We supply driverless transport to warehouses, hospitals and small factories, and our fitters install and service it on site. Our customers own hundreds of plain four-wheeled trolleys that staff still push by hand. We need an autonomous towing robot that drives up to such a trolley, couples to its cross bar unaided, tows it through normal corridors and leaves it where told. The trolleys must not be altered.

People walk beside it all day. Staff need a display, stop buttons within reach, and a way to roll the robot aside by hand. Our fitters carry ordinary hand tools, and want wearing parts that can be bought again. We also add our own electronic modules on top. This is a middle-priced product: cost counts, but a dropped trolley costs more.

| Need | Target or limit |
|---|---|
| Trolley, loaded | 300 kg on the level, 200 kg up a 5% ramp |
| Pull at the bar | 310 N |
| Weight carried at the coupling | 10 kg |
| Cross bar (given) | 15 to 25 mm thick, centre 170 to 340 mm above the floor, 300 mm free length |
| Towing speed | at least 1.0 m/s |
| Trolley swing in bends | at least 75° each way |
| Door sills | 8 mm |
| Work on one charge | 8 h |
| Size, coupling straight back | 1,300 x 650 x 1,350 mm high |
| Mass | at most 140 kg |
| Open flat area on top | 240 x 450 mm |
| Surroundings | dry, indoors, 5 to 35 °C |
| Safety | ISO 3691-4, including detection of a person lying down |
| Volume | 100 a year |

# The design

**What the trolley does to the robot**

The 310 N pull covers starting a 300 kg trolley at 0.5 m/s²: 150 N to accelerate it, the rest to roll it. A robot of about 125 kg adds 63 N for its own acceleration and about 23 N of rolling, so the tyres must push 396 N. With 200 kg on the ramp the pull is again near 310 N, and the robot's own slope force of 61 N brings the total to 457 N. A trolley caught in a bend can also pull sideways with the full 310 N.

**Where the trolley pulls**

The coupling swings freely about an upright axis, so the trolley steers it and no motor is needed. The easy place for that axis is the tail, 330 mm behind the drive axle. A 310 N side pull there turns the robot with 102 N m. On a 380 mm track that is 268 N at each tyre, besides 155 N sideways: 310 N on a tyre that carries 325 N. It would slide. I put the axis 84 mm behind the axle. The same pull then gives 26 N m, and each tyre holds about 170 N.

The arm must therefore reach over the deck and down behind the body. A power-off brake holds the swivel at rest. A spring-applied tapered bolt locks it straight for coupling and parking.

**An arm that keeps the hook upright**

A single 400 mm arm that covers the bar heights would tip the hook through 28°. Two equal links, 140 mm apart, keep the post upright. Between -8° and +20° the bar's seat moves from 147 to 340 mm above the floor. At -15° the hook passes under the bar.

The worst lift torque while towing is at +20°. About 19 kg at 400 mm and 5 kg of links and actuator need 79 N m, and the pull adds 310 x 0.4 x sin 20° = 42 N m. The 3,000 N actuator acts on a lever of at least 53 mm, and I rate the lift at 147 N m. Its screw locks itself, so the lift needs no brake.

The swivel sees about 106 N m from these weights. Its two 30206 tapered roller bearings have cup seats 73 mm apart, which makes about 1.5 kN on each, a light load for that size.

**A hook that floats, and a clamp**

The hook hangs up to 447 mm behind the rear castors. An 8 mm sill moves it about 14 mm, and the crest of a 5% ramp 22 mm. A hook fixed to a self-locking arm would lift the trolley. So the gripper rides on a rocker 136 mm long that turns 15° each way, which gives about 35 mm up or down. Two tension springs carry its 45 N, and a guide wheel in the post keeps it upright.

An open hook would let the trolley run forward under braking. Two jaws therefore press the bar against the hook. An 800 N actuator pushing directly would give 800 N. Acting through short links at 28° on a 20 mm bar, it gives 800 / tan 28° = 1.5 kN. A second spacer on each hook screw suits 25 mm bars.

**Keeping the drive wheels on the floor**

Four castors carry the frame. With drive wheels fixed to it, a sill of 8 mm under the rear castors would lift them 8 x 354 / 568 = 5 mm clear. Each wheel therefore sits on a sprung bogie that lets it drop 10 mm and rise 16 mm.

The springs, with the drives' own weight, put 650 N on the pair of tyres. The pivot lies 140 mm ahead of the axle and 52 mm above the floor, so pulling adds 52/140 of the thrust: 797 N at 396 N, a friction demand of 0.50. With the pivot behind the axle the same thrust would unload the tyres to 503 N and ask for 0.79.

Each wheel needs 457 x 0.075 / 2 = 17.1 N m on the ramp. A 400 W servo with a 20:1 planetary gearbox gives 23 N m, and 150 rpm on a 150 mm tyre is 1.18 m/s.

Braking unloads the tyres. At 0.7 m/s² the demand is 298 / 539 = 0.55, and at 1.0 m/s² it is 0.86. I limit braking to 0.7 m/s². Down the ramp with 200 kg that asks for 325 x (0.7 + 0.49) = 387 N on 506 N, or 0.76, so a gentler limit and a lower speed there have to be worked out.

**How a hundred a year are built**

At this volume I avoid dedicated tooling where I can. The frame is sawn 40 x 40 x 3 mm S235 tube with laser-cut plates, welded and powder coated. Most threads and pivot bores are finished after welding. Most arm parts are tube and plate in S235; the carrier cheeks and root bracket are S355, and the clamp links S690QL. The mast is welded 5052 sheet.

The rounded end covers are the exception. An injection mould would serve only 200 covers a year, so they are vacuum formed in ABS and share one shape, with extra openings routed in the front one. The console shell and camera pod are printed in nylon.

Motors, gearboxes, castors, actuators, bearings, brake, sensors and controllers are bought. The links, gripper and clamp turn on hardened pins in dry flanged bushes of standard bores.

**Power, leads and stopping**

The 24 V, 65 Ah battery holds 1,560 Wh. It slides in behind a front hatch, where its weight balances the arm. A tenth is kept back so that the brakes can still be released.

The arm's leads run up the swivel shaft's 15 mm bore. They twist only in a straight 236 mm, so 85° of swing is 360° a metre.

Two scanners at opposite corners and two stop buttons report to a safety controller, which brakes the wheels on a ramp before it cuts their power. A guarded button lifts the wheel brakes while someone pushes at the handle.

**Assembly and service**

The floor plate takes both bogies first, then the frame with its castors is screwed on. Battery, loaded electronics shelf, mast and covers follow. The swivel is built and preloaded on the bench, with its leads drawn through, and bolted down through the deck. Links, post and gripper are then pinned on. For work on a drive the floor plate comes down with both bogies, which needs a lift.

**Check against the brief**

- **Pull and loads:** drive torque is met, 17.1 of 23 N m. Grip is to be tested: the level start needs 0.50 and the ramp 457 / 820 = 0.56, which a dusty floor may not give. The lift bears 10 kg at the coupling, but on the move that target is missed: 98 N on springs of about 1.1 N/mm sinks the gripper on to its lower stop, and a switch halts the robot before it gets there. With full pull as well, I estimate that the front castors keep only about 50 N, so starts stay at 0.5 m/s². That is near tipping: 20 kg of ballast above them adds 196 N. With 4 kg of further battery that makes 149 kg in all and 6% more thrust: 18.2 N m a wheel on the ramp, and a grip of 0.58 there and 0.59 in braking on the level. That is too heavy, so where the ballast fits, and what can be made lighter for it, has to be worked out. The gripper needs springs for 45 + 98 = 143 N under that load; without it they would push the bar up with 98 N and lift an empty 9 kg trolley, so how to match them to the load has to be worked out.
- **Cross bar:** met for all heights; 25 mm bars need the second spacer. With it the jaws close only to 15.6 mm and miss a 15 mm bar, so a setting for mixed trolleys has to be worked out. The jaws span 212 mm of the 300 mm. The hook needs no fitting on the trolley, but the post's camera reads markers, and a marker would alter the trolley. Finding a bare bar unaided has to be worked out.
- **Speed:** met, 1.18 m/s against 1.0. On the level a stop from there takes 1.0 m plus reaction time.
- **Swing:** met, 85° each way against 75°. With the links at 20° the post passes the body's corner with 6 mm to spare.
- **Sills:** bogie and hook travel suffice for 8 mm; climbing with a full trolley, the ballast and the torque cap is to be tested.
- **Charge:** missed once the battery has worn. A new one just lasts a mixed shift at a mean of 175 W: 1,404 / 175 = 8.0 h. Towing 300 kg at full speed without a break takes (160 + 23) x 1.18 = 216 W at the tyres and about 92 W for the electronics, which gives under 5 h. To last 8 h when worn to 80%, the battery needs 1,400 / (0.9 x 0.8 x 24) = 81 Ah, and the 175 W are still to be measured. A larger block would not pass under the front cross beam, so a second battery of 25 Ah must go behind the drive motors: 90 Ah in all, with a tenth in hand. How to hold it there, and to wire and charge it beside the first, has to be worked out. Does the buyer need 8 h of unbroken towing?
- **Size:** met, about 1,161 x 584 x 1,193 mm, within 1,300 x 650 x 1,350.
- **Mass:** missed with all that the robot needs. Its pieces and leads come to about 125 kg, still to be weighed, but the ballast and the second battery bring that to 149 kg. Where to save the 9 kg over the limit has to be worked out.
- **Flat area:** met, 276 x 530 mm against 240 x 450.
- **Surroundings:** to be tested; the body is open underneath, beside the floor plate.
- **Safety:** missed as it stands. The scanners look out at least 235 mm above the floor, over a 200 mm test body lying down. A lower sensor is needed before approval. The rest of ISO 3691-4 isn't shown: the safety functions' performance levels, loaded braking and pinch points at the arm must be assessed too.
- **Display, stop buttons, hand rolling and hand tools:** met in part. The display and one stop button stand 1.1 to 1.2 m up on the mast, the other button 0.68 m up on the arm's housing. Work on a drive needs a lift; taking a bogie out sideways has to be worked out. Pressed bushes and bonded tyres would need a workshop, so spare wheels and arm parts are supplied with them fitted. A flat battery would leave the wheel brakes shut, so the robot comes with a 24 V, 5 Ah pack. With the main switch off, the pack plugs into the charging socket and feeds the brake release, while the drives stay barred. Its 120 Wh last about an hour.
- **Volume and cost:** the processes suit 100 a year; not costed yet, which must be done before release.

Two weak spots remain in the arm. With the full pull sideways I estimate 290 MPa in the clamp links. S355 would leave 355 / 290 = 1.2 against yield, so they are S690QL, at a higher price: 690 / 290 = 2.4, still to be tested with their welds. A harder pull on a jammed trolley would bend the post first. The drive controller must cap the wheel torque below that, but above the ramp's 18.2 N m and what a sill takes; the value has to be worked out. No cap softens the jolt when a trolley jams at full speed, 149 x 1.18² / 2 = 104 J, so that is to be tested.

**Not yet fit to tow among people**

The model below doesn't have the lower sensor, ballast, torque cap, matched gripper springs, second battery or bogies that come out sideways, nor the saving of 9 kg. Its release waits for these, for the points still to be worked out, and for the safety assessment, the costing and the open tests.

design.py (build123d, millimetres) builds the pieces and their assembly, and ends with product, the parts list, where each made piece names the folder of its shop programs. Its other words: bodies: what moves as one, the first standing still; joins: how the copies of a body hold; joints: a tree, each at 0 in the pose drawn; stops: copies that meet at the end of a range; loops: pins that close a linkage; couples: gears, screws, belts and cables; rolls: how it runs on the floor; springs: their two ends; cables: drawn only; order: each copy with the way it comes from, and how far; show: about six seconds of the product at work; along: threaded on before the wire is fixed; carries: the load of its use; yearly: how many are made in a year; spec: the ratings, loads, sizes and flows of such a product; drives: what moves each axis; tools: tool points with their payload; unit: two parts of one bought reducer or screw. Part 1 of 5:

FILE: design.py
"""Towing robot: a two-tier differential-drive base with a swivelling parallelogram arm and a hook gripper.

The front (mast end) is -x, the robot's left side is -y.
"""

from functools import cache
from math import asin, atan2, cos, degrees, hypot, radians, sin, sqrt, tan

from build123d import *


SIDES = (-1, 1)
X, Y, Z = Vector(1, 0, 0), Vector(0, 1, 0), Vector(0, 0, 1)

# ---------------------------------------------------------------- standard sizes
PITCH = {3: 0.5, 4: 0.7, 5: 0.8, 6: 1, 8: 1.25, 10: 1.5}
CLEAR = {3: 3.4, 4: 4.5, 5: 5.5, 6: 6.6, 8: 9, 10: 11}  # ISO 273 medium
CAP_HEAD = {3: (5.5, 2.5), 4: (7, 3), 5: (8.5, 4), 6: (10, 5), 8: (13, 6), 10: (16, 8)}  # ISO 4762: head, key
BUTTON_HEAD = {3: (5.7, 2), 4: (7.6, 2.5), 5: (9.5, 3), 6: (10.5, 4), 8: (14, 5), 10: (17.5, 6)}  # ISO 7380: head, key
SUNK_HEAD = 2.24  # ISO 10642, in diameters
CLINCH = {4: (5.4, 7.9, 2), 6: (8.7, 11, 4)}  # self-clinching nuts: shank, body, height
STANDOFF_D, STANDOFF_L = 4.2, 10  # self-clinching, M3
E_CLIP = {10: (8, 16, 1), 12: (9, 18.5, 1.1), 16: (12, 23, 1.3)}  # DIN 6799 by pin: groove, outside, thickness
BUSH = {10: (12, 18, 1, 5), 12: (14, 20, 1, 12), 16: (18, 24, 1, 16), 20: (23, 30, 1.5, 15)}  # ISO 3547 by bore: seat, flange, its thickness, length
PIN_PLAY, END_PLAY, LEAD_IN = 0.05, 1, 0.5
FIT_PLAY, PILOT_PLAY = 0.25, 0.6  # each side where one coated piece slips over another; on the diameter in a laser-cut pilot hole
PIN_HEAD_STEP, PIN_HEAD_T, PIN_TAIL, PIN_DIMPLE = 2, 2.5, 2, (8, 2)
WELD_GAP, DRILLED_GAP, VENT_D = 0.4, 0.25, 5
BEARING_TIGHT, RUBBER_TIGHT = 0.02, 0.7  # interference on the diameter
BUTTON_HOLE, BUTTON_THREAD = 22.3, 22  # IEC 60947-5-1 panel hole
POWER_BUTTON_THREAD, POWER_BUTTON_HOLE = 16, 16.3  # 16 mm panel hole
GROMMET_HOLE, GROMMET_LIP = 22, 2
PCB_T, PCB_HOLE, PCB_INSET = 1.6, 3.2, 5

# ---------------------------------------------------------------- body
BODY_L, BODY_W, CORNER_R = 800, 580, 100
HALF_L, HALF_W = BODY_L / 2, BODY_W / 2
CORNER_X, CORNER_Y = HALF_L - CORNER_R, HALF_W - CORNER_R
SEAM_X, SEAM_GAP = 284, 2
SKIRT_Z, LEDGE_Z, LEDGE_CHAMFER, WAIST_IN, WAIST_TOP = 50, 218, 13, 78, 283  # the waist wall slides out under the band
COVER_T, COVER_BEND = 2.5, 4
SEAM_SCREW, SKIRT_SCREW_Z, LEDGE_SCREW_Y = 9, (98, 177), 252
SILL_SCREW_X, SILL_Z = 137, 90
CORNER_HOLE_D, CORNER_HOLE_ANGLE = 3, 50
BAND_Z, TOP_Z, BAND_T, BAND_BEND, BAND_FLANGE = 284, 345, 1.5, 3, 42
SOFFIT_W = WAIST_IN + COVER_T  # the band returns over the waist wall, and closes the electrics bay
BAND_SCREW_IN, BAND_MID_X, BAND_END_Y = 33, 90, 160
RIM, TOP_COVER_T, TOP_SCREW_X = 12, 3, 180
DECK_Z, DECK_T, DECK_FRONT, DECK_REAR, DECK_W, DECK_R = 400, 6, -342, 380, 548, 45
DECK_NOTCH_X, DECK_NOTCH_W, DECK_EAR_R, DECK_EAR_HOLE, DECK_EAR_HOLE_IN = -322, 408, 20, 6, 12
SCANNER_X, SCANNER_Y, SCANNER_BASE, SCANNER_R, SCANNER_GAP = 338, 228, 52, 7, 2
SCANNER_BASE_H, SCANNER_HEAD_D, SCANNER_H, SCANNER_SCREW = 30, 44, 76, 19
HATCH_W, HATCH_TOP, HATCH_R, HATCH_GAP, HATCH_SCREW_Y, HATCH_SCREW_Z = 240, 152, 8, 1, 112, (62, 128)  # battery hatch in the front skirt
STRIP_W, STRIP_T, SWITCH_WINDOW_W, SWITCH_WINDOW_TOP = 32, 4, 56, 198

# ---------------------------------------------------------------- frame
TUBE, TUBE_WALL, TUBE_R, CAP_T, CAP_DEPTH = 40, 3, 4, 3, 11
FLOOR_Z, FLOOR_T, FLOOR_FRONT, FLOOR_REAR, FLOOR_W = 31, 6, COVER_T - HALF_L, 270, 270
BEAM_X, BEAM_Z, RAIL_Y, RAIL_L, FOOT_T = 284, 173, 110, 700, 10
UPRIGHT_X, UPRIGHT_L = BEAM_X - TUBE, TOP_Z - TUBE - FLOOR_Z - FOOT_T
BRACKET_T, BRACKET_W, BRACKET_FOOT, BRACKET_TIP = 4, 32, 78, 240
BEAM_L, BEAM_TOP = BODY_W - 2 * (COVER_T + BRACKET_T), BEAM_Z + TUBE / 2
CROSS_TUBE_L = 2 * RAIL_Y - TUBE
SILL_H, SILL_T, SILL_L = 20, 6, 2 * BEAM_X - BRACKET_W
SCANNER_PLATE_T, SCANNER_PLATE_REACH = 4, 58
TAB, TAB_T = 30, 6
TOP_SCREW_Y = RAIL_Y + (TUBE + TAB) / 2
DECK_POST_D, ARM_POST_D, POST_H, POST_THREAD = 20, 25, DECK_Z - DECK_T - TOP_Z, 18
DECK_POSTS = [(x, s * RAIL_Y) for x in (-225, 320) for s in SIDES]
ARM_BOLT_ROWS = ((-20, 45), (65, 45), (255, 22))
ARM_BOLTS = [(x, s * y) for x, y in ARM_BOLT_ROWS for s in SIDES]
POST_ROOM, SWIVEL_WAY, CABLE_WAY = 10, 130, (22, 42)
BATTERY_L, BATTERY_W, BATTERY_H, BATTERY_X = 280, 160, 110, -230
BATTERY_PLUG, BATTERY_PLUG_AT, BATTERY_GRIP, BATTERY_GRIP_Z = (20, 36, 22), (-30, 74), (23, 110, 12), 98
BREAKER_W, BREAKER_D, BREAKER_KNOB_D, BREAKER_KNOB_L = 70, 70, 40, 12
BOX_T, BOX_PLAY, BOX_LIP, FOAM_L, FOAM_W = 2, 2.7, 30, 200, 40
RETAINER_W, RETAINER_H, RETAINER_T, RETAINER_Z, RETAINER_Y, RETAINER_BLOCK, RETAINER_PAD = 204, 40, 4, 56, 94, 16, (120, 25, 3)
CHARGE_AT, CHARGE_D, CHARGE_SCREW, CHARGE_WINDOW = (95, 177), 24, 22, 28  # the charging socket looks through the front skirt
CHARGE_FACE, CHARGE_FLANGE_T, CHARGE_BODY_L, CHARGE_BRACKET_W, CHARGE_BRACKET_H, CHARGE_BRACKET_T = -391, 3, 20, 76, 34, 3
SHELF_Z, SHELF_T, SHELF_L, SHELF_W = 171, 3, 444, 390
SHELF_BAR_L, SHELF_BAR_W, SHELF_BAR_T, SHELF_SCREW_Y = 2 * RAIL_Y + TUBE, 20, 8, 60
SHELF_BAR_X = UPRIGHT_X - TUBE / 2 - SHELF_BAR_W / 2
SHELF_TOP, SHELF_WAYS, SHELF_WAY_D = SHELF_Z + SHELF_T, [(0, s * 62) for s in SIDES], 36

# Units on the shelf: x, y, length, width, height
UNITS = {
    "Navigation computer": (-105, 130, 160, 110, 55), "Router": (55, 150, 80, 60, 28), "Speaker": (160, 150, 56, 56, 30),
    "Inertial sensor": (0, 0, 36, 36, 16), "Safety controller": (120, 82, 140, 70, 50), "Drive controller": (110, -140, 154, 95, 40),
    "Contactor": (-35, -140, 64, 44, 56), "Charge relay": (-140, -84, 56, 44, 40), "Fuse block": (-148, -150, 98, 44, 36),
}
UNIT_EAR, UNIT_EAR_T, SOCKET_W, SOCKET_H, SOCKET_PITCH = 14, 2, 12, 5, 14
POWER_BOARD, POWER_BOARD_AT, PLUG_PITCH, PLUG_ROW = (110, 80), (-130, 5), 15, 31
POWER_PLUG_ROWS = (("supply", "pole", "arm", "computer", "safety", "vision"), ("left light", "right light", "light input", "screen", "router", "speaker"))

# ---------------------------------------------------------------- running gear
WHEEL_D, WHEEL_W, TRACK, HUB_D, HUB_BORE, HUB_WEB, HUB_RECESS = 150, 40, 380, 120, 106, 8, 4
AXLE_X, AXLE_Z, GEAR_RATIO, TYRE_BOND = 70, WHEEL_D / 2, 20, 0.2  # the tyre's band is bonded on with retaining compound
# The frame stands on its four castors. Each drive wheel trails on a sprung bogie whose pivot lies low, so that pulling presses the tyre down.
BOGIE_X, BOGIE_Z, BOGIE_Y, BOGIE_T, BOGIE_RANGE = -70, 52, 146, 10, (-4, 6.5)  # the wheel drops 10 and rises 16
BOGIE_OUT, BOGIE_SHAFT_D, BOGIE_BOSS_D, BOGIE_BOSS_L, BOGIE_BOSS_PROUD = BOGIE_Y + BOGIE_T, 20, 36, 40, 2
BOGIE_BOSS_Y = BOGIE_OUT + BOGIE_BOSS_PROUD - BOGIE_BOSS_L
BOGIE_EYE_R, BOGIE_RING_R, BOGIE_BACK, BOGIE_NECK = 27, 48, 88, 40
COIL_X, COIL_Y, COIL_D, COIL_WIRE, COIL_TURNS, COIL_L, COIL_FREE = -185, 112, 42, 4.5, 12, 100, 152  # 340 N each, which puts 650 N on the pair of wheels
COIL_SEAT_D, COIL_SEAT_T, COIL_SPIGOT_D, COIL_SPIGOT_L, COIL_SPIGOT_LEAD = 44, 4, 32, 12, 2
COIL_FOOT = FLOOR_Z + COIL_SEAT_T
COIL_PAD_Z = COIL_FOOT + COIL_L + COIL_SEAT_T
LUG_T, LUG_R, CROSS_SHAFT_THREAD = 10, 20, 16
LUG_Y = BOGIE_BOSS_Y - BUSH[BOGIE_SHAFT_D][2] - END_PLAY / 2 - LUG_T
CROSS_SHAFT_L = 2 * (BOGIE_BOSS_Y + BOGIE_BOSS_L + BUSH[BOGIE_SHAFT_D][2] + END_PLAY / 2)
BUFFER_X, BUFFER_D, BUFFER_H, BUFFER_EAR = (-150, 142), 20, 15, 28
GEARBOX_D, GEARBOX_L, GEARBOX_FLANGE, GEARBOX_FLANGE_T, GEARBOX_PCD, ADAPTER_T = 64, 47, 88, 6, 76, 12
OUTPUT_D, OUTPUT_T, OUTPUT_PCD, OUTPUT_PILOT, INPUT_D, SUN_REACH = 52, 17, 38, 20, 22, 8
INPUT_SCREW_Z, INPUT_ACCESS_D = 8.5, 4
MOTOR_SQUARE, MOTOR_L, MOTOR_FLANGE_T, MOTOR_PILOT, MOTOR_PCD, MOTOR_SHAFT_D, MOTOR_SHAFT_L = 60, 124, 8, 50, 70, 14, 30  # 60 mm servo face
MOTOR_KEY_W, MOTOR_KEY_OUT = 5, 2  # DIN 6885 A 5 x 5
MOTOR_Y, WEB_Y = BOGIE_Y - GEARBOX_FLANGE_T - ADAPTER_T, TRACK / 2 + WHEEL_W / 2 - HUB_RECESS - HUB_WEB
CASTOR_Y, CASTOR_H, CASTOR_D, CASTOR_W, CASTOR_TRAIL = 212, 105, 75, 46, 30
CASTOR_PLATE, CASTOR_PLATE_W, CASTOR_PLATE_T, CASTOR_HOLES = 80, 100, 4, (60, 80)  # the usual top plate, four M8
CASTOR_RACE_D, CASTOR_FORK_T, CASTOR_AXLE = 68, 3, 10
PAD_T = 8

# ---------------------------------------------------------------- mast and console
MAST_X, MAST_D, MAST_W, MAST_T, MAST_KINK = -356, 28, 220, 3, 1018
MAST_REAR, MAST_FOOT_T, MAST_FOOT_W, MAST_FOOT_X = MAST_X + MAST_D, 12, 260, (-362, -250)
MAST_Z, MAST_PAD_T, MAST_PAD_FRONT, MAST_WAY = TOP_Z + MAST_FOOT_T, 10, -328, (16, 120)
MAST_BOLTS = [(x, s * 70) for x in (-308, -266) for s in SIDES]
LIGHT_W, LIGHT_T, LIGHT_X, LIGHT_Z, LIGHT_HOLE = 12, 4, -343, (360, 1018), 6
HANDLE_Z, HANDLE_D, HANDLE_WALL, HANDLE_L, HANDLE_SCREW_Y, GRIP_D, GRIP_L, PLUG_T = 866, 22, 4, 406, 70, 27, 88, 2
SADDLE_D, SADDLE_T = 18, 2
CONSOLE_AT, CONSOLE_TILT, CONSOLE_W, CONSOLE_H, CONSOLE_D = (-371, 1024), 25, 264, 155, 42
CONSOLE_WALL, CONSOLE_R, CONSOLE_BOSS_D, CONSOLE_WAY = 3, 4, 11, (60, 36)
CONSOLE_SCREWS = [(s * 123, y) for s in SIDES for y in (10, 145)]
SCREEN_W, SCREEN_H, SCREEN_D, SCREEN_Y, SCREEN_RIM, SCREEN_BOSS = 190, 108, 16, 66, 14, 9  # 8 inch
SCREEN_SCREWS = [(s * (SCREEN_W / 2 + SCREEN_RIM / 2), SCREEN_Y + t * 40) for s in SIDES for t in SIDES]
STOP_D, STOP_H, STOP_BODY_L, STOP_NUT_D, STOP_NUT_T = 27, 17, 27, 28, 5
POWER_BUTTON_AT, POWER_BUTTON_D, POWER_BUTTON_L, POWER_NUT_D = (80, 137), 19, 24, 21
RESET_BUTTON_X, RELEASE_BUTTON_X, GUARD_D, GUARD_H = 50, -85, 26, 10  # the brake release lies apart, sunk in a guard
POD_W, POD_WALL, POD_EAR, POD_EAR_H, POD_EAR_Z = 96, 3, 16, 24, 985
POD_SIDE = [(MAST_X, 940), (MAST_X, 1016), (-397, 1016), (-410, 973)]
CAMERA_L, CAMERA_H, CAMERA_D, CAMERA_WINDOW, POD_WAY_D = POD_W - 2 * (POD_WALL + FIT_PLAY), 20, 18, (76, 14), 24

# ---------------------------------------------------------------- arm base and swivel
ARM_W, ARM_BASE_T, ARM_BASE_FRONT = 140, 10, -41
ARM_BASE_TOP, SKIRT_SCREW_Z_ARM = DECK_Z + ARM_BASE_T, DECK_Z + ARM_BASE_T / 2
HOUSING_FRONT, HOUSING_REAR, HOUSING_TOP, HOUSING_SLOPE, HOUSING_T, HOUSING_BEND = -46, 90, 658, 10, 1.5, 4
HOUSING_SCREW_X, HOUSING_SCREW_HIGH, STOP_X = (0, 42), (74, 632), 58
WALL_T, WALL_FLANGE, WALL_BRACE, WALL_BRACE_Z = 4, 24, 60, (490, 590)  # the flanges deepen where the swivel's bumpers land
LOOP_WAY, LOOP_WAY_D = (64, 0), 30
PLINTH_REAR, PLINTH_TOP, PLINTH_T, PLINTH_SCREW_X = 290, 455, 4, (106, 272)
SLOT_X, SLOT_W, SLOT_FLOOR, SHAFT_WAY = 222, 68, 432, 48  # room for the lowered link
ARM_BOARD, ARM_BOARD_Z, HEAT_PAD, HEAT_PAD_AT = (110, 80), 575, (70, 30), (5, -10)
ARM_PLUG_ROWS = (("supply", "lock", "lift", "clamp", "brake"), ("home", "logic", "encoder", "can", "bolt"))
VISION_COMPUTER = (-1, 0, 52, 44, 80)
SWIVEL_X, SWING = 154, 85
SWIVEL_D, SWIVEL_FLANGE, SWIVEL_FLANGE_T, SWIVEL_PCD, SWIVEL_BORE, SWIVEL_Z = 90, 120, 10, 106, 55, (320, 449)
BEARING_BORE, BEARING_D, BEARING_T, CONE_W, CUP_W = 30, 62, 17.25, 16, 14  # ISO 355, 30206
CUP_SEATS, SEAL_BORE, SEAL_T = (350, 423), 40, 7
LOCKNUT_D, LOCKNUT_T, LOCKNUT_PITCH = 44, 10.7, 1.5  # GUK 6, with a nylon locking ring
SHIELD_D, SHIELD_T = 59, 0.5
BRAKE_D, BRAKE_T, BRAKE_PCD, BRAKE_BORE, BRAKE_HUB, BRAKE_DISC = 100, 40, 76, 25, 40, 66
KEY_W, KEY_H, KEY_L, KEY_DEPTH, KEY_Z = 8, 5, 25, 3.1, 300  # DIN 6885-3 A 8 x 5
ENCODER_D, ENCODER_T, ENCODER_EAR, ENCODER_BORE, ENCODER_HUB, ENCODER_SCREW = 58, 14, 3, 20, 28, 35
BRAKE_Z, SHAFT_SPIGOT, SHAFT_END, THREAD_END, COLLAR_SCREW_Z = SWIVEL_Z[0] - BRAKE_T, 34, 258, 319, 262
SHAFT_BORE, SHAFT_MOUTH = 15, ((29, 0), (23, 1), (18, 4), (15, 9))  # the arm's cables run up the bore; its mouth flares: diameter, depth
TABLE_Z, TABLE_T, TABLE_R, TABLE_EAR, TABLE_TAIL, TABLE_NOTCH = 457, 10, 58, (58, 65), (135, 69), (27, 33)
TABLE_TOP, BUMPER_D, BUMPER_H, BUMPER_X = TABLE_Z + TABLE_T, 30, 22, 44
BUMPER_POST_D, BUMPER_POST_L, BUMPER_THREAD, BUMPER_WASHER = 16, 29, 12, (8.4, 24, 2)
BUMPER_Y = (SWIVEL_X - HOUSING_REAR - BUMPER_D / 2 + BUMPER_X * cos(radians(SWING))) / sin(radians(SWING))
HOME_AT, HOME_L, HOME_W, HOME_H, HOME_SCREW = (102, 47), 62, 28, 16, 24  # the switch looks at the lower link's flank
# The centre lock stands in the housing. A spring pushes its tapered bolt on to the turntable's rim, and into the notch there
LOCK_Z, LOCK_D, LOCK_L, LOCK_NECK, LOCK_FLANGE_T, LOCK_SCREW = TABLE_Z + TABLE_T / 2, 40, 54, 18, 4, 26
LOCK_PIN_D, LOCK_TAPER, LOCK_STROKE, LOCK_LEAD_IN, LOCK_COLLAR, LOCK_GUIDE = 12, 12, 10, (2, 3), (20, 8), 22
# The arm's leads are gripped at the top of the shaft and clipped on its axis below, and twist only in the straight between
LEAD_D, SENSOR_LEAD_D, LEAD_GRIP_L, BUNDLE_D, BUNDLE_CLIP_Z = 4.5, 3, 10, 12, 207
LEADS = {"clamp": (0.4, -3.7), "lift": (-3.7, 0), "camera": (0.4, 3.7), "home": (4.2, 0)}
STAY_T, STAY_X, STAY_JOG_Z, STAY_W, STAY_FOOT_W = 3, (20, 44), 232, 38, 68
LEAD_PLUG_D, LEAD_PLUG_L, LEAD_PLUG_THREAD, LEAD_PLUG_REACH = 10, 30, 8, 6  # IEC 61076-2-104 size; it passes the shaft's bore beside the other leads

# ---------------------------------------------------------------- parallelogram
ROOT_Z, LINK_L, LINK_GAP, LIFT_ANGLE, LIFT_RANGE = 492, 400, 140, 28, (-15, 35)
LINK_W, LINK_H, LINK_PIN_D, LINK_BOSS_D = 60, 30, 16, 32
CHANNEL_W, CHANNEL_T = 84, 4
LONG_BOSS = CHANNEL_W - 2 * CHANNEL_T - 2 * BUSH[LINK_PIN_D][2] - END_PLAY
ROOT_FRONT, ROOT_WAIST, ROOT_LOBE, ROOT_BEND = -24, 7, 19, 6
LINK_WAYS, ROOT_WAY_H, ROOT_NOTCH = (38, 192, 350), 24, (28, 14)  # ways for the cables
CLEVIS_S, ROD_PIN = 222, (6, 78)  # set for a stock actuator, whose closed length is its stroke and 110
CLEVIS_H, CLEVIS_T, CLEVIS_R, CLEVIS_FOOT = 15, 6, 11, 26
EYE_D, EYE_W, EYE_R, ROD_D, ACTUATOR_W, BARREL = 10, 20, 11, 20, 36, 30
ROD_NECK, MOTOR_OFFSET, MOTOR_CAN_D = 17, 33, 30
LIFT_CASE, CLAMP_CASE = (28, 66, 138), (17, 45, 105)  # from the rear eye: the gearcase's two faces, and the motor's end
BARREL_THREAD, BARREL_SPIGOT, CAN_THREAD, CAN_SCREWS = 26, 8, 9, [(0, MOTOR_OFFSET + s * 9) for s in SIDES]
LIFT_CLOSED, LIFT_STROKE, LIFT_N, CLAMP_CLOSED, CLAMP_STROKE, CLAMP_N = 170, 60, 3000, 160, 50, 800
CLEVIS_GRIP = EYE_W + END_PLAY + 2 * CLEVIS_T
HAND_KEY = 5  # an ISO 2936 key winds either actuator by hand

# ---------------------------------------------------------------- post and gripper, measured from the lower link's outer pin
POST_FRONT, POST_REAR, POST_WAIST, POST_BOTTOM, POST_TOP = -30, 25, 6, -321, 208
POST_WEB_TOP, POST_PLATE_H, POST_PLATE_T, ACCESS_D = -43, (45, 115), 5, 18
POST_DEEP, POST_DEEP_H = 30, (-120, -50, 0, 22)  # the cheeks are deepest where the web ends
POST_LIP, POST_TIE_H = POST_FRONT + 2.5 * CHANNEL_T, (167, 183)
P_CLIP_SPOTS, P_CLIP_REACH, P_CLIP_W, P_CLIP_T = [(4, -60), (-4, -150), (-8, 120)], 12, 10, 1  # for the clamp's lead, the float switch's, and the camera's plug
FLOAT_AT, FLOAT_D, FLOAT_L, FLOAT_GAP, FLOAT_NUT, FLAG_X, FLAG_H = (-6, -224), 8, 30, 2.5, (13, 4), -12, (-257, -199)  # the flag leaves the switch 7 before either stop
HOOD_T, HOOD_X, HOOD_H, MARKER_AT, MARKER_SIZE, PLUG_X, PLUG_D, PLUG_H = 2, (-24, 28), 30, (-2, 196), (34, 22), 6, 12, 38
LAMP_X, LAMP_H, LAMP_T, LAMP_FACE_X, LAMP_FACE_H, LAMP_FACE_T = (-14, 125), (20, 110), 12, (24, 123), (44, 107), 1.5
LAMP_SCREWS, ARROW_X, ARROW_H, ARROW_W, ARROW_HEAD = [(-4, 34), (-4, 102)], (50, 78, 112), 76, 6, 16
WEB_SCREW_Y, HANGER_SCREW_H, PAD_SCREW_H = 27, -95, -260
HANGER_T, HANGER_BEND, HANGER_W, HANGER_TOP, KEEPER_W, KEEPER_FOOT, STOP_PAD_T, STOP_PAD_H = 5, 7.5, 66, -44, 30, -208, 8, (-300, -250)
PITCH_PIN_D, PITCH_BOSS_D, PITCH_RANGE, ROCKER_PIN, CARRIER_PIN = 12, 22, 15, (4, -310), (140, -305)  # the hook floats 33 up and 36 down; a 20 sill takes 34
ROCKER_W, ROCKER_T, ROCKER_TIP, ROCKER_BOTTOM, ROCKER_WAIST, ROCKER_TOP, ROCKER_HORN = 68, 3, 157, -328, -301, -289, 22
SHORT_BOSS = ROCKER_W - 2 * ROCKER_T - 2 * BUSH[PITCH_PIN_D][2] - END_PLAY
GUIDE_D, GUIDE_H, GUIDE_PLAY, GUIDE_LUG_R = 40, -170, 0.5, 10
SPRING_D, SPRING_WIRE, SPRING_L, SPRING_FREE, SPRING_X = 21, 1.7, 109, 67.5, -3  # the pair lifts the gripper's 45 N
SPRING_COILS = 22
SPRING_HOLE, SPRING_EAR_D, SPRING_EYE = 7, 10, 4  # the upper hook goes through the shelf and round its edge, the lower one through an ear
CARRIER_W, CARRIER_T, CARRIER_X, CARRIER_BEND, CARRIER_WEB, CARRIER_SOLE = 56, 4, (19, 44), (-95, -35), (25, -236, -216), -321
CARRIER_IN, SEAT_H, HEEL, NOSE_X, NOSE_T, NOSE_H = CARRIER_W - 2 * CARRIER_T, -289, (50, -298), 175, 12, 22
HEEL_TOP_X, HEEL_KNEE = 10, (30, -286)  # the heel's edge runs straight past the lower clamp pin
HOOK_T, HOOK_W, HOOK_TOOTH, HOOK_RISE, HOOK_SCREW_Y, SHIM_T = 12, 52, 20, 34, 14, 1.6  # a second spacer sets the hook for a 25 bar
CLAMP_PIN_D, CLAMP_X, CLAMP_H, CLAMP_GAP, CLAMP_LINK, CLAMP_LINK_W, CLAMP_LINK_T = 10, 30, -204, 58, 62, 20, 5
CLAMP_ANGLE, CLAMP_RANGE, CLAMP_TOP, CLAMP_TOP_R, TIE_D, TIE_S = 25, (12, 65), (50, 13), 13, 14, 17
YOKE_R, YOKE_SLOT, YOKE_BAR, YOKE_BAR_L = 13, 28, 20, 200
YOKE_FRONT = -10  # clears the links' ties and their welds when the clamp is wide open
JAW_T, JAW_REACH, JAW_DROP = 6, 72, 59
CLAMP_LINK_Y = CARRIER_IN / 2 - END_PLAY / 2 - BUSH[CLAMP_PIN_D][2]
YOKE_W = 2 * (CLAMP_LINK_Y - CLAMP_LINK_T) - END_PLAY
YOKE_BAR_AT = (YOKE_R + YOKE_BAR / 2, -CLAMP_GAP - YOKE_R + YOKE_BAR / 2 + 3)

# ---------------------------------------------------------------- test gear on the deck, and the trolley
PLANK_L, PLANK_W, PLANK_T, PLANK_TILT, PLANK_TOE = 160, 330, 12, 17, -172
PLANK_SLOT_L, PLANK_SLOT_W, PLANK_SLOT_Y, PLANK_HOLE, PLANK_HOLE_D = 52, 10, -25, (26, -135), 6
CONVERTER_L, CONVERTER_W, CONVERTER_H, CONVERTER_Y, CONVERTER_PLUG = 28, 240, 36, -30, (10, 34, 16)
MODULE_AT, MODULE_L, MODULE_W, MODULE_SCREW = (95, 50), 70, 130, 57
PACK_X, PACK_L, PACK_W, PACK_H = -100, 104, 112, 57
TROLLEY_AT, TROLLEY_TURN = (718, 209), 20
PLATFORM_X, PLATFORM_W, PLATFORM_Z, PLATFORM_T = (-50, 540), 340, 182, 32
TROLLEY_WHEEL_D, TROLLEY_WHEEL_X, TROLLEY_WHEEL_Y = 100, (82, 482), 118
TROLLEY_BOLTS, TROLLEY_BOLT_D, TROLLEY_AXLE_L = [(-35, 140), (38, 150), (88, 105), (88, 155)], 12, 44
HOOP_D, HOOP_W, HOOP_KINK, HOOP_TOP, HOOP_LEAN, HOOP_R = 22, 280, 650, 810, 45, 60
TOW_BAR_D, TOW_BAR_Z, MID_BAR_Z, RAILING = 20, 320, 575, 12
WEIGHT_L, WEIGHT_W, WEIGHT_H, WEIGHT_X, WEIGHT_PITCH, MAT_T = 118, 148, 160, 200, 128, 4


# ================================================================ sketches and features
def outline(points, plane=Plane.XY, radius=0):
    """A polygon with rounded corners; a point's third figure is its own radius."""
    with BuildSketch(plane) as sketch:
        Polygon(*[p[:2] for p in points], align=None)
        for p in points:
            if r := p[2] if len(p) > 2 else radius:
                fillet(sketch.vertices().sort_by_distance((p[0], p[1], 0))[0], r)
    return sketch.sketch


def rectangle(x0, x1, y0, y1, plane=Plane.XY, radius=0):
    return outline([(x0, y0), (x1, y0), (x1, y1), (x0, y1)], plane, radius)


def centred(length, width, plane=Plane.XY, radius=0):
    return rectangle(-length / 2, length / 2, -width / 2, width / 2, plane, radius)


def mirrored(points):
    """Half an outline, and its mirror image across the x axis."""
    return points + [(p[0], -p[1], *p[2:]) for p in reversed(points)]


def bent(points, t, r, plane):
    """The section of a bent sheet: one face follows the points, the metal lies to their left, r is the inside radius."""
    line = [Vector(*p) for p in points]
    normals = [Z.cross((b - a).normalized()) for a, b in zip(line, line[1:])]
    face, back = [], []
    for p, n0, n1 in zip(line, normals[:1] + normals, normals + normals[-1:]):
        q, turn = p + (n0 + n1) * (t / (1 + n0.dot(n1))), n0.cross(n1).Z
        radii = (0, 0) if abs(turn) < 1e-9 else (r + t, r) if turn > 0 else (r, r + t)
        face.append((p.X, p.Y, radii[0]))
        back.append((q.X, q.Y, radii[1]))
    return outline(face + back[::-1], plane)


def discs(spots, d, plane=Plane.XY):
    with BuildSketch(plane) as sketch:
        with Locations(*spots):
            Circle(d / 2)
    return sketch.sketch


def across(y=0):
    """The side view's plane (x, z), with its normal toward -y, at that y."""
    return Plane.XZ.offset(-y)


def level(z):
    return Plane.XY.offset(z)


def drill(spots, d, plane=Plane.XY, depth=None):
    """Holes through all, or to a depth below the plane."""
    extrude(discs(spots, d, plane), amount=-(depth or BODY_L), both=depth is None, mode=Mode.SUBTRACT)


def tap(spots, d, plane, depth):
    """Blind tapped holes: the thread, and the tap drill three pitches deeper."""
    drill(spots, d, plane, depth)
    drill(spots, d - PITCH[d], plane, depth + 3 * PITCH[d])


def turned(points):
    """Revolves an outline of (radius, z) about z."""
    revolve(outline(points, Plane.XZ), Axis.Z)


def circle_of(count, pcd, start=0):
    return [(pcd / 2 * cos(radians(start + k * 360 / count)), pcd / 2 * sin(radians(start + k * 360 / count))) for k in range(count)]


def corners(x, y):
    return [(s * x, t * y) for s in SIDES for t in SIDES]


def polar(length, angle):
    return Vector(length * cos(radians(angle)), 0, length * sin(radians(angle)))


def box_tube(w, h, wall, r, length):
    """A sawn length of box section along x, about the origin."""
    extrude(centred(w, h, Plane.YZ, r), amount=length / 2, both=True)
    extrude(centred(w - 2 * wall, h - 2 * wall, Plane.YZ, r - wall), amount=length / 2, both=True, mode=Mode.SUBTRACT)


def hex_socket(key, top, depth):
    """Sunk from a height, or from a plane."""
    with BuildSketch(top if isinstance(top, Plane) else level(top)) as socket:
        RegularPolygon(key / 2, 6, major_radius=False)
    extrude(socket.sketch, amount=-depth, mode=Mode.SUBTRACT)


# ================================================================ standard parts
def shank(d, length):
    return [(0, -length), (d / 2 - LEAD_IN, -length), (d / 2, LEAD_IN - length), (d / 2, 0)]


def make_cap_screw(d, length):
    head, key = CAP_HEAD[d]
    with BuildPart() as screw:
        turned(shank(d, length) + [(head / 2, 0), (head / 2, 0.9 * d), (head / 2 - 0.1 * d, d), (0, d)])
        hex_socket(key, d, 0.55 * d)
    return screw.part


def make_button_screw(d, length):
    head, key = BUTTON_HEAD[d]
    with BuildPart() as screw:
        turned(shank(d, length) + [(head / 2, 0), (head / 2, 0.1 * d), (0.4 * head, 0.35 * d), (0.65 * key, 0.55 * d), (0, 0.55 * d)])
        hex_socket(key, 0.55 * d, 0.35 * d)
    return screw.part


def make_countersunk_screw(d, length):
    with BuildPart() as screw:
        turned(shank(d, length)[:3] + [(d / 2, -0.62 * d), (SUNK_HEAD * d / 2, 0), (0, 0)])
        hex_socket(BUTTON_HEAD[d][1], 0, 0.4 * d)
    return screw.part


def make_tapping_screw(d, length):
    with BuildPart() as screw:
        turned([(0, -length), (0.1 * d, -length), (d / 2, 0.8 * d - length), (d / 2, 0), (0.95 * d, 0), (0.95 * d, 0.5 * d), (0.6 * d, 0.8 * d), (0, 0.8 * d)])
    return screw.part


def make_set_screw(d, length):
    with BuildPart() as screw:
        turned(shank(d, length) + [(0, 0)])
        hex_socket(d / 2, 0, d / 2)
    return screw.part


def make_ring(bore, d, length):
    """A washer, sleeve, standoff, seal or tyre."""
    with BuildPart() as ring:
        turned([(bore / 2, 0), (d / 2, 0), (d / 2, length), (bore / 2, length)])
    return ring.part


def make_clinch_nut(d):
    neck, body, height = CLINCH[d]
    with BuildPart() as nut:
        turned([(d / 2, -0.9), (neck / 2, -0.9), (neck / 2, 0), (body / 2, 0), (body / 2, height), (d / 2, height)])
    return nut.part


def make_insert():
    with BuildPart() as insert:
        turned([(2, -6), (2.5, -6), (2.5, 0), (2, 0)])  # heat-set, M4 x 6
    return insert.part


def make_e_clip(pin_d):
    groove, outside, t = E_CLIP[pin_d]
    with BuildPart() as clip:
        turned([(groove / 2, 0), (outside / 2, 0), (outside / 2, t), (groove / 2, t)])
        extrude(rectangle(0, outside, -0.44 * groove, 0.44 * groove), amount=t, mode=Mode.SUBTRACT)
    return clip.part


def make_bush(bore):
    seat, flange, t, length = BUSH[bore]
    with BuildPart() as bush:
        turned([(bore / 2, -length), (seat / 2, -length), (seat / 2, 0), (flange / 2, 0), (flange / 2, t), (bore / 2, t)])
    return bush.part


def make_grommet(hole, sheet):
    r, lip = hole / 2, GROMMET_LIP
    with BuildPart() as grommet:
        turned([(r - lip, -sheet - lip), (r + 1, -sheet - lip), (r + 1, -sheet), (r, -sheet), (r, 0), (r + lip, 0), (r + lip, lip), (r - lip, lip)])
    return grommet.part


def make_p_clip(d):
    """Lies on z = 0 with its screw at the origin, and holds a cable along y."""
    loop = [(-P_CLIP_REACH, d / 2 + P_CLIP_T)]
    with BuildPart() as clip:
        extrude(discs(loop, d + 2 * P_CLIP_T, Plane.XZ), amount=P_CLIP_W / 2, both=True)
        extrude(rectangle(-P_CLIP_REACH, P_CLIP_W / 2, -P_CLIP_W / 2, P_CLIP_W / 2), amount=2 * P_CLIP_T)
        drill(loop, d, Plane.XZ)
        drill([(0, 0)], CLEAR[4])
    return clip.part


def make_lead_plug():
    """Screws into its socket as a screw does; the lead leaves its top."""
    r = LEAD_PLUG_D / 2
    with BuildPart() as plug:
        turned(shank(LEAD_PLUG_THREAD, LEAD_PLUG_REACH) + [(r, 0), (r, 0.7 * LEAD_PLUG_L), (r - 1.5, LEAD_PLUG_L), (0, LEAD_PLUG_L)])
    return plug.part


def make_lead_socket():
    r = LEAD_PLUG_D / 2
    with BuildPart() as socket:
        turned([(0, 0), (r, 0), (r, -0.7 * LEAD_PLUG_L), (r - 1.5, -LEAD_PLUG_L), (0, -LEAD_PLUG_L)])
        drill([(0, 0)], LEAD_PLUG_THREAD, depth=LEAD_PLUG_REACH + 2)
    return socket.part


# ================================================================ pins and bosses, shared by all pivots
def pin_sizes(d, grip):
    """Where the clip's groove starts and ends, and the length under the head."""
    start = grip + END_PLAY / 2
    end = start + E_CLIP[d][2] + 0.05
    return start, end, end + PIN_TAIL


def headed_pin(d, grip):
    """A ground pin with a DIN 6799 groove; the head's underside is z = 0."""
    r, head, groove = (d - PIN_PLAY) / 2, d / 2 + PIN_HEAD_STEP, E_CLIP[d][0] / 2
    start, end, length = pin_sizes(d, grip)
    with BuildPart() as pin:
        turned([(0, -PIN_HEAD_T), (head - LEAD_IN, -PIN_HEAD_T), (head, LEAD_IN - PIN_HEAD_T), (head, 0), (r, 0), (r, start), (groove, start),
                (groove, end), (r, end), (r, length - LEAD_IN), (r - LEAD_IN, length), (0, length)])
    return pin.part


PINS = {"link": (LINK_PIN_D, CHANNEL_W), "actuator": (EYE_D, CLEVIS_GRIP), "rocker": (PITCH_PIN_D, CHANNEL_W),
        "carrier": (PITCH_PIN_D, ROCKER_W), "clamp": (CLAMP_PIN_D, CARRIER_W), "yoke": (CLAMP_PIN_D, CARRIER_IN - END_PLAY)}


def make_link_pin():
    d, depth = PIN_DIMPLE
    with BuildPart() as pin:
        add(headed_pin(*PINS["link"]))
        drill([(0, 0)], d, level(depth - PIN_HEAD_T), depth)
    return pin.part


def make_actuator_pin():
    return headed_pin(*PINS["actuator"])


def make_rocker_pin():
    return headed_pin(*PINS["rocker"])


def make_carrier_pin():
    return headed_pin(*PINS["carrier"])


def make_clamp_pin():
    return headed_pin(*PINS["clamp"])


def make_yoke_pin():
    return headed_pin(*PINS["yoke"])


def boss(d, bore, length):
    """A sleeve along z, about the origin, with a lead-in at each mouth."""
    with BuildPart() as sleeve:
        Cylinder(d / 2, length)
        Hole(bore / 2)
        chamfer(sleeve.edges().filter_by(GeomType.CIRCLE), LEAD_IN)
    return sleeve.part


def make_link_boss():
    return boss(LINK_BOSS_D, BUSH[LINK_PIN_D][0], LONG_BOSS)


def make_rocker_boss():
    return boss(PITCH_BOSS_D, BUSH[PITCH_PIN_D][0], LONG_BOSS)


def make_carrier_boss():
    return boss(PITCH_BOSS_D, BUSH[PITCH_PIN_D][0], SHORT_BOSS)


def make_bogie_boss():
    return boss(BOGIE_BOSS_D, BUSH[BOGIE_SHAFT_D][0], BOGIE_BOSS_L)


SPACER_D, SPACER_BORE, SPACER_L = 16, EYE_D + 0.2, (CARRIER_IN - EYE_W - END_PLAY) / 2


def make_eye_spacer():
    return boss(SPACER_D, SPACER_BORE, SPACER_L)


# ================================================================ frame
def vented_tube(length):
    with BuildPart() as tube:
        box_tube(TUBE, TUBE, TUBE_WALL, TUBE_R, length)
        drill([(0, 0)], VENT_D, level(TUBE_WALL - TUBE / 2), TUBE_WALL)
    return tube.part


def plain_tube(length):
    with BuildPart() as tube:
        box_tube(TUBE, TUBE, TUBE_WALL, TUBE_R, length)
    return tube.part


def make_upright():
    return plain_tube(UPRIGHT_L)


BREAKER_SCREWS = [(s * (BREAKER_W + UNIT_EAR) / 2, 0) for s in SIDES]


def make_cross_beam():
    with BuildPart() as beam:
        add(vented_tube(BEAM_L))
        drill(BREAKER_SCREWS, 4, across(TUBE / 2 - TUBE_WALL), TUBE_WALL)
    return beam.part


def make_cross_tube():
    return vented_tube(CROSS_TUBE_L)


def make_castor_riser():
    return plain_tube(CASTOR_PLATE)


def make_top_rail():
    return plain_tube(RAIL_L)


def make_cover_tab():
    with BuildPart() as tab:
        extrude(centred(TAB, TAB), amount=TAB_T)
        drill([(0, 0)], 5)
    return tab.part


def make_tube_cap():
    plug = TUBE - 2 * TUBE_WALL + RUBBER_TIGHT
    with BuildPart() as cap:
        extrude(centred(TUBE - 1, TUBE - 1, radius=TUBE_R), amount=CAP_T)
        extrude(centred(plug, plug, radius=2), amount=-CAP_DEPTH)
        extrude(centred(plug - 6, plug - 6), amount=-CAP_DEPTH, mode=Mode.SUBTRACT)
    return cap.part


def make_upright_foot():
    with BuildPart() as foot:
        extrude(centred(TUBE, TUBE, radius=TUBE_R), amount=FOOT_T)
        drill([(0, 0)], 10)
    return foot.part


def make_mast_pad():
    with BuildPart() as pad:
        extrude(rectangle(MAST_PAD_FRONT, MAST_FOOT_X[1], -CROSS_TUBE_L / 2, CROSS_TUBE_L / 2), amount=MAST_PAD_T)
        drill(MAST_BOLTS, 8)
    return pad.part


def tapped_post(d, thread):
    with BuildPart() as post:
        turned([(0, 0), (d / 2, 0), (d / 2, POST_H - LEAD_IN), (d / 2 - LEAD_IN, POST_H), (0, POST_H)])
        tap([(0, 0)], thread, level(POST_H), POST_THREAD)
    return post.part


def make_deck_post():
    return tapped_post(DECK_POST_D, 6)


def make_arm_post():
    return tapped_post(ARM_POST_D, 10)


def make_shelf_bar():
    with BuildPart() as bar:
        extrude(centred(SHELF_BAR_W, SHELF_BAR_L), amount=SHELF_BAR_T / 2, both=True)
        drill([(0, s * SHELF_SCREW_Y) for s in SIDES], 5)
    return bar.part


def make_sill():
    with BuildPart() as sill:
        extrude(centred(SILL_L, SILL_T), amount=SILL_H / 2, both=True)
        drill([(s * SILL_SCREW_X, 0) for s in SIDES], 4, Plane.XZ)
    return sill.part


CASTOR_SCREWS = corners(CASTOR_HOLES[0] / 2, CASTOR_HOLES[1] / 2)


def make_castor_pad():
    with BuildPart() as pad:
        extrude(centred(CASTOR_PLATE, CASTOR_PLATE_W, radius=8), amount=PAD_T)
        drill(CASTOR_SCREWS, 8)
    return pad.part


CHARGE_SCREWS = [(s * CHARGE_SCREW, 0) for s in SIDES]


def make_charge_bracket():
    """Its legs are welded to the front cross beam, and it is open above and below for the lead; z points forward from its face."""
    half, leg = CHARGE_BRACKET_W / 2, CHARGE_FACE + BEAM_X + TUBE / 2
    with BuildPart() as bracket:
        extrude(bent([(half, leg), (half, 0), (-half, 0), (-half, leg)], CHARGE_BRACKET_T, CHARGE_BRACKET_T, Plane.XZ), amount=CHARGE_BRACKET_H / 2, both=True)
        drill([(0, 0)], CHARGE_D)
        drill(CHARGE_SCREWS, 4)
    return bracket.part


def make_charge_socket():
    nose = CHARGE_FACE + HALF_L
    with BuildPart() as socket:
        extrude(centred(2 * CHARGE_SCREW + 12, CHARGE_D + 8, radius=6), amount=CHARGE_FLANGE_T)
        extrude(discs([(0, 0)], CHARGE_D - 0.4, level(nose)), amount=-nose - CHARGE_BODY_L)
        drill(circle_of(3, 10, 90), 3.5, level(nose), 14)
        drill(CHARGE_SCREWS, CLEAR[4])
    return socket.part


def make_cover_bracket():
    """Lies under the seam between a side panel and an end cover, and takes the screws of both."""
    y, z, slope = HALF_W - COVER_T, LEDGE_Z - COVER_T, LEDGE_CHAMFER - 1
    with BuildPart() as bracket:
        extrude(bent([(y, BRACKET_FOOT), (y, z - slope), (y - slope, z), (BRACKET_TIP, z)], BRACKET_T, BRACKET_T, Plane.YZ), amount=BRACKET_W / 2, both=True)
        drill([(s * SEAM_SCREW, h) for s in SIDES for h in SKIRT_SCREW_Z], 4, Plane.XZ)
        drill([(s * SEAM_SCREW, LEDGE_SCREW_Y) for s in SIDES], 4)
    return bracket.part


SCANNER_SCREWS = [(0, s * SCANNER_SCREW * sqrt(2)) for s in SIDES]


def make_scanner_plate():
    with BuildPart() as plate:
        half = SCANNER_BASE * 2 / 3
        extrude(rectangle(-half, SCANNER_PLATE_REACH, -half, half, radius=20), amount=SCANNER_PLATE_T)
        drill(SCANNER_SCREWS, 4)
    return plate.part


# ================================================================ floor pan and running gear
BUFFER_Y = BOGIE_Y + BOGIE_T / 2
RETAINER_X = BATTERY_X - BATTERY_L / 2 - RETAINER_PAD[2]
COILS = [(COIL_X, s * COIL_Y) for s in SIDES]
STRIP_H, STRIP_Z = HATCH_SCREW_Z[1] + HATCH_SCREW_Z[0] - 2 * FLOOR_Z, (HATCH_SCREW_Z[0] + HATCH_SCREW_Z[1]) / 2


def make_floor_plate():
    half, nose = FLOOR_W / 2, (HATCH_W + STRIP_W) / 2 + 6
    edge = [(FLOOR_FRONT, nose), (-FLOOR_REAR, half)]
    for x in BUFFER_X:
        edge += [(x - BUFFER_EAR / 2, half), (x - BUFFER_EAR / 2, BUFFER_Y + 12), (x + BUFFER_EAR / 2, BUFFER_Y + 12), (x + BUFFER_EAR / 2, half)]
    with BuildPart() as plate:
        extrude(outline(mirrored(edge + [(FLOOR_REAR, half)]), radius=6), amount=FLOOR_T)
        drill(corners(UPRIGHT_X, RAIL_Y), CLEAR[10])
        drill([(x, s * BUFFER_Y) for x in BUFFER_X for s in SIDES], 6)
        drill(COILS, CLEAR[8])
    return plate.part


def make_battery_box():
    """A tunnel, with a lip at its inner end for the battery to stop on."""
    half, top, end = BATTERY_W / 2 + BOX_PLAY + BOX_T, BATTERY_H + BOX_PLAY + BOX_T, BATTERY_L / 2
    legs_end = end - 3 * BOX_T
    with BuildPart() as box:
        extrude(bent([(half, 0), (half, top), (-half, top), (-half, 0)], BOX_T, BOX_T, Plane.YZ.offset(-end)), amount=end + legs_end)
        extrude(bent([(end + BOX_T, top - BOX_LIP), (end + BOX_T, top), (legs_end, top)], BOX_T, BOX_T, Plane.XZ), amount=half - 5 * BOX_T, both=True)
    return box.part

def make_battery_retainer():
    """A bar across the tunnel's mouth, under the battery's socket; its screws face the hatch."""
    with BuildPart() as retainer:
        extrude(centred(RETAINER_W, RETAINER_H, Plane.YZ, 4), amount=-RETAINER_T)
        drill([(s * RETAINER_Y, 0) for s in SIDES], CLEAR[5], Plane.YZ)
    return retainer.part


def make_retainer_pad():
    width, height, t = RETAINER_PAD
    with BuildPart() as pad:
        extrude(centred(width, height, Plane.YZ), amount=t)  # 4 thick before it is squeezed
    return pad.part


RETAINER_BLOCK_L = 2 * (RETAINER_Z - FLOOR_Z)


def make_retainer_block():
    with BuildPart() as block:
        Box(RETAINER_BLOCK, RETAINER_BLOCK, RETAINER_BLOCK_L)
        drill([(0, 0)], 5, Plane.YZ)
    return block.part


def make_hatch_strip():
    """Stands on the floor plate behind the seam between hatch and cover; the origin is the middle of its front face."""
    with BuildPart() as strip:
        extrude(centred(STRIP_W, STRIP_H, Plane.YZ), amount=STRIP_T)
        drill([(HATCH_SCREW_Y - HATCH_W / 2, z - STRIP_Z) for z in HATCH_SCREW_Z], 4, Plane.YZ)
    return strip.part


BATTERY_SOCKET = (-(BATTERY_L + BATTERY_PLUG[0]) / 2, *BATTERY_PLUG_AT)


def make_battery():
    """Its handle and its quick-release socket face the hatch."""
    reach, width, height = BATTERY_GRIP
    front, grip = -BATTERY_L / 2, level(BATTERY_GRIP_Z - height / 2)
    with BuildPart() as battery:
        extrude(centred(BATTERY_L, BATTERY_W, radius=5), amount=BATTERY_H)
        fillet(battery.edges().group_by(Axis.Z)[-1], 3)
        extrude(bent([(front, width / 2), (front - reach, width / 2), (front - reach, -width / 2), (front, -width / 2)], 4, 4, grip), amount=height)
        with Locations(BATTERY_SOCKET):
            Box(*BATTERY_PLUG)
    return battery.part


def make_breaker():
    """Screwed to the front cross beam, with its knob in the cover's window; z points forward."""
    with BuildPart() as breaker:
        extrude(centred(BREAKER_W, TUBE, radius=3), amount=BREAKER_D)
        extrude(centred(BREAKER_W + 2 * UNIT_EAR, TUBE / 2, radius=3), amount=UNIT_EAR_T)
        extrude(discs([(0, 0)], BREAKER_KNOB_D, level(BREAKER_D)), amount=BREAKER_KNOB_L)
        extrude(centred(BREAKER_KNOB_D - 4, 8, level(BREAKER_D + BREAKER_KNOB_L), 3), amount=BREAKER_KNOB_L + 2)
        drill([(0, BREAKER_D + 1.5 * BREAKER_KNOB_L + 1)], 7, Plane.XZ)  # for a padlock
        drill(BREAKER_SCREWS, CLEAR[4])
    return breaker.part


def make_battery_foam():
    with BuildPart() as foam:
        extrude(centred(FOAM_L, FOAM_W), amount=BOX_PLAY)  # 4 thick before it is squeezed
    return foam.part


def make_shaft_lug():
    foot = FLOOR_Z - BOGIE_Z
    with BuildPart() as lug:
        extrude(outline([(-1.5 * LUG_R, foot), (1.5 * LUG_R, foot), (LUG_R, LUG_R, 8), (-LUG_R, LUG_R, 8)], Plane.XZ), amount=LUG_T / 2, both=True)
        drill([(0, 0)], BOGIE_SHAFT_D, Plane.XZ)
        drill([(0, 0)], 6, level(LUG_R), LUG_R)
    return lug.part


def make_cross_shaft():
    with BuildPart() as shaft:
        Cylinder((BOGIE_SHAFT_D - PIN_PLAY) / 2, CROSS_SHAFT_L)
        chamfer(shaft.edges().filter_by(GeomType.CIRCLE), LEAD_IN)
        for s in SIDES:
            tap([(0, 0)], 10, Plane((0, 0, s * CROSS_SHAFT_L / 2), z_dir=(0, 0, s)), CROSS_SHAFT_THREAD)
    return shaft.part


def stop_edge(x, reach):
    """A point of the bogie's underside that lands flat on the buffer at x when the bogie has rocked to its end."""
    angle = -radians(BOGIE_RANGE[x < BOGIE_X])
    dx, dz = x + reach - BOGIE_X, FLOOR_Z + BUFFER_H - BOGIE_Z
    return BOGIE_X + dx * cos(angle) - dz * sin(angle), BOGIE_Z + dx * sin(angle) + dz * cos(angle)


def make_bogie_plate():
    """Carries the wheel gearbox behind its pivot; the spring lifts its nose."""
    (front, rear), reach, ring, eye = BUFFER_X, BUFFER_EAR / 2, BOGIE_RING_R, BOGIE_EYE_R
    tip, chin, brow = COIL_X - COIL_SEAT_D / 2, COIL_PAD_Z - PAD_T, COIL_PAD_Z + 2 * PAD_T
    under = [(tip, chin, 6), (*stop_edge(front, -reach), 4), (*stop_edge(front, reach + 6), 10), (BOGIE_X - eye / 2, BOGIE_Z - eye, 25), (BOGIE_X + eye / 2, BOGIE_Z - eye, 25),
             (AXLE_X - ring - eye, BOGIE_Z - eye / 2, 60), (AXLE_X - ring / 2, AXLE_Z - ring, 30), (AXLE_X + ring / 2, AXLE_Z - ring, 30), stop_edge(rear, -reach - 4), (*stop_edge(rear, reach), 3)]
    back = [(rear + reach, AXLE_Z + 5, 10), (AXLE_X + ring / 2, AXLE_Z + ring, 30), (AXLE_X - ring / 2, AXLE_Z + ring, 30), (AXLE_X - ring - eye, BOGIE_BACK, 40),
            (front - reach + BOGIE_NECK, BOGIE_BACK, 25), (COIL_X + COIL_SEAT_D / 2 + 4, brow, 8), (tip, brow, 6)]
    with BuildPart() as plate:
        extrude(outline(under + back, Plane.XZ), amount=BOGIE_T / 2, both=True)
        drill([(AXLE_X, AXLE_Z)], GEARBOX_D + PILOT_PLAY, Plane.XZ)
        drill([(AXLE_X + x, AXLE_Z + z) for x, z in circle_of(4, GEARBOX_PCD)], CLEAR[5], Plane.XZ)
        drill([(BOGIE_X, BOGIE_Z)], BOGIE_BOSS_D + WELD_GAP, Plane.XZ)
    return plate.part


def make_spring_pad():
    """Welded to the inner face of the bogie's nose; the origin lies on the spring's axis."""
    half, plate = COIL_SEAT_D / 2, BOGIE_Y - COIL_Y
    with BuildPart() as pad:
        extrude(outline([(-half, -half, 12), (half, -half, 12), (half, plate), (-half, plate)]), amount=PAD_T)
        drill([(0, 0)], CLEAR[8])
    return pad.part


def make_spring_seat():
    r, spigot, top = COIL_SEAT_D / 2, COIL_SPIGOT_D / 2, COIL_SEAT_T + COIL_SPIGOT_L
    with BuildPart() as spring_seat:
        turned([(0, 0), (r, 0), (r, COIL_SEAT_T), (spigot, COIL_SEAT_T), (spigot, top - COIL_SPIGOT_LEAD), (spigot - COIL_SPIGOT_LEAD, top), (0, top)])
        drill([(0, 0)], 8)
    return spring_seat.part


def make_bogie_spring():
    # The room that the coils take up
    return make_ring(COIL_D - 2 * COIL_WIRE, COIL_D, COIL_L)


def make_bogie_buffer():
    with BuildPart() as buffer:
        turned([(0, -FLOOR_T), (3, -FLOOR_T), (3, 0), (BUFFER_D / 2, 0), (BUFFER_D / 2, BUFFER_H, 1), (0, BUFFER_H)])
    return buffer.part


# The drive's pieces stand along z, which points outward; z = 0 is the motor's face.
MOTOR_SCREWS = circle_of(4, MOTOR_PCD, 45)
GEARBOX_SEAT = ADAPTER_T + GEARBOX_FLANGE_T
OUTPUT_Z = WEB_Y - MOTOR_Y
MOTOR_SOCKETS = [(MOTOR_SQUARE / 2 + 4, 0, -z) for z in (40, 100)]


def make_drive_motor():
    with BuildPart() as motor:
        extrude(centred(MOTOR_SQUARE, MOTOR_SQUARE, radius=4), amount=-MOTOR_L)
        for x, y in corners(MOTOR_SQUARE / 2, MOTOR_SQUARE / 2):
            extrude(rectangle(x - 11, x + 11, y - 11, y + 11, level(-MOTOR_FLANGE_T), 5), amount=-MOTOR_L, mode=Mode.SUBTRACT)
        extrude(discs([(0, 0)], MOTOR_PILOT), amount=3)
        drill([(0, 0)], MOTOR_SHAFT_D + 0.1, level(3), MOTOR_L - 10)
        drill(MOTOR_SCREWS, CLEAR[5])
        with Locations(*MOTOR_SOCKETS):
            Box(8, 16, 16)  # sockets: power and brake, encoder
    return motor.part


def motor_key(z):
    return rectangle(0, MOTOR_SHAFT_D / 2 + MOTOR_KEY_OUT, -MOTOR_KEY_W / 2, MOTOR_KEY_W / 2, level(z))


def make_motor_shaft():
    with BuildPart() as shaft:
        turned([(0, 14 - MOTOR_L), (MOTOR_SHAFT_D / 2, 14 - MOTOR_L), (MOTOR_SHAFT_D / 2, MOTOR_SHAFT_L - 1), (MOTOR_SHAFT_D / 2 - 1, MOTOR_SHAFT_L), (0, MOTOR_SHAFT_L)])
        extrude(motor_key(7), amount=MOTOR_SHAFT_L - 9)
    return shaft.part


def make_gearbox_case():
    end = GEARBOX_SEAT + GEARBOX_L
    with BuildPart() as case:
        extrude(centred(MOTOR_SQUARE, MOTOR_SQUARE, radius=4), amount=ADAPTER_T)
        extrude(discs([(0, 0)], GEARBOX_FLANGE, level(ADAPTER_T)), amount=GEARBOX_FLANGE_T)
        extrude(discs([(0, 0)], GEARBOX_D, level(GEARBOX_SEAT)), amount=GEARBOX_L)
        drill([(0, 0)], INPUT_D + 0.1)
        drill([(0, 0)], MOTOR_PILOT + 0.04, level(3.5), 3.5)
        drill([(0, 0)], OUTPUT_D + 0.1, level(end), end - OUTPUT_Z + OUTPUT_T + 0.1)
        drill(MOTOR_SCREWS, 5, level(ADAPTER_T - 1), ADAPTER_T - 1)
        drill(circle_of(4, GEARBOX_PCD), 5)
        drill([(0, INPUT_SCREW_Z)], INPUT_ACCESS_D, across(-MOTOR_SQUARE), MOTOR_SQUARE)
    return case.part


def make_gearbox_input():
    end = OUTPUT_Z - OUTPUT_T + SUN_REACH
    with BuildPart() as sun:
        turned([(MOTOR_SHAFT_D / 2, 5), (INPUT_D / 2, 5), (INPUT_D / 2, end), (0, end), (0, MOTOR_SHAFT_L + 1), (MOTOR_SHAFT_D / 2, MOTOR_SHAFT_L + 1)])
        extrude(motor_key(0), amount=MOTOR_SHAFT_L + 1, mode=Mode.SUBTRACT)
        drill([(0, INPUT_SCREW_Z)], 3, across(-INPUT_D), INPUT_D)
    return sun.part
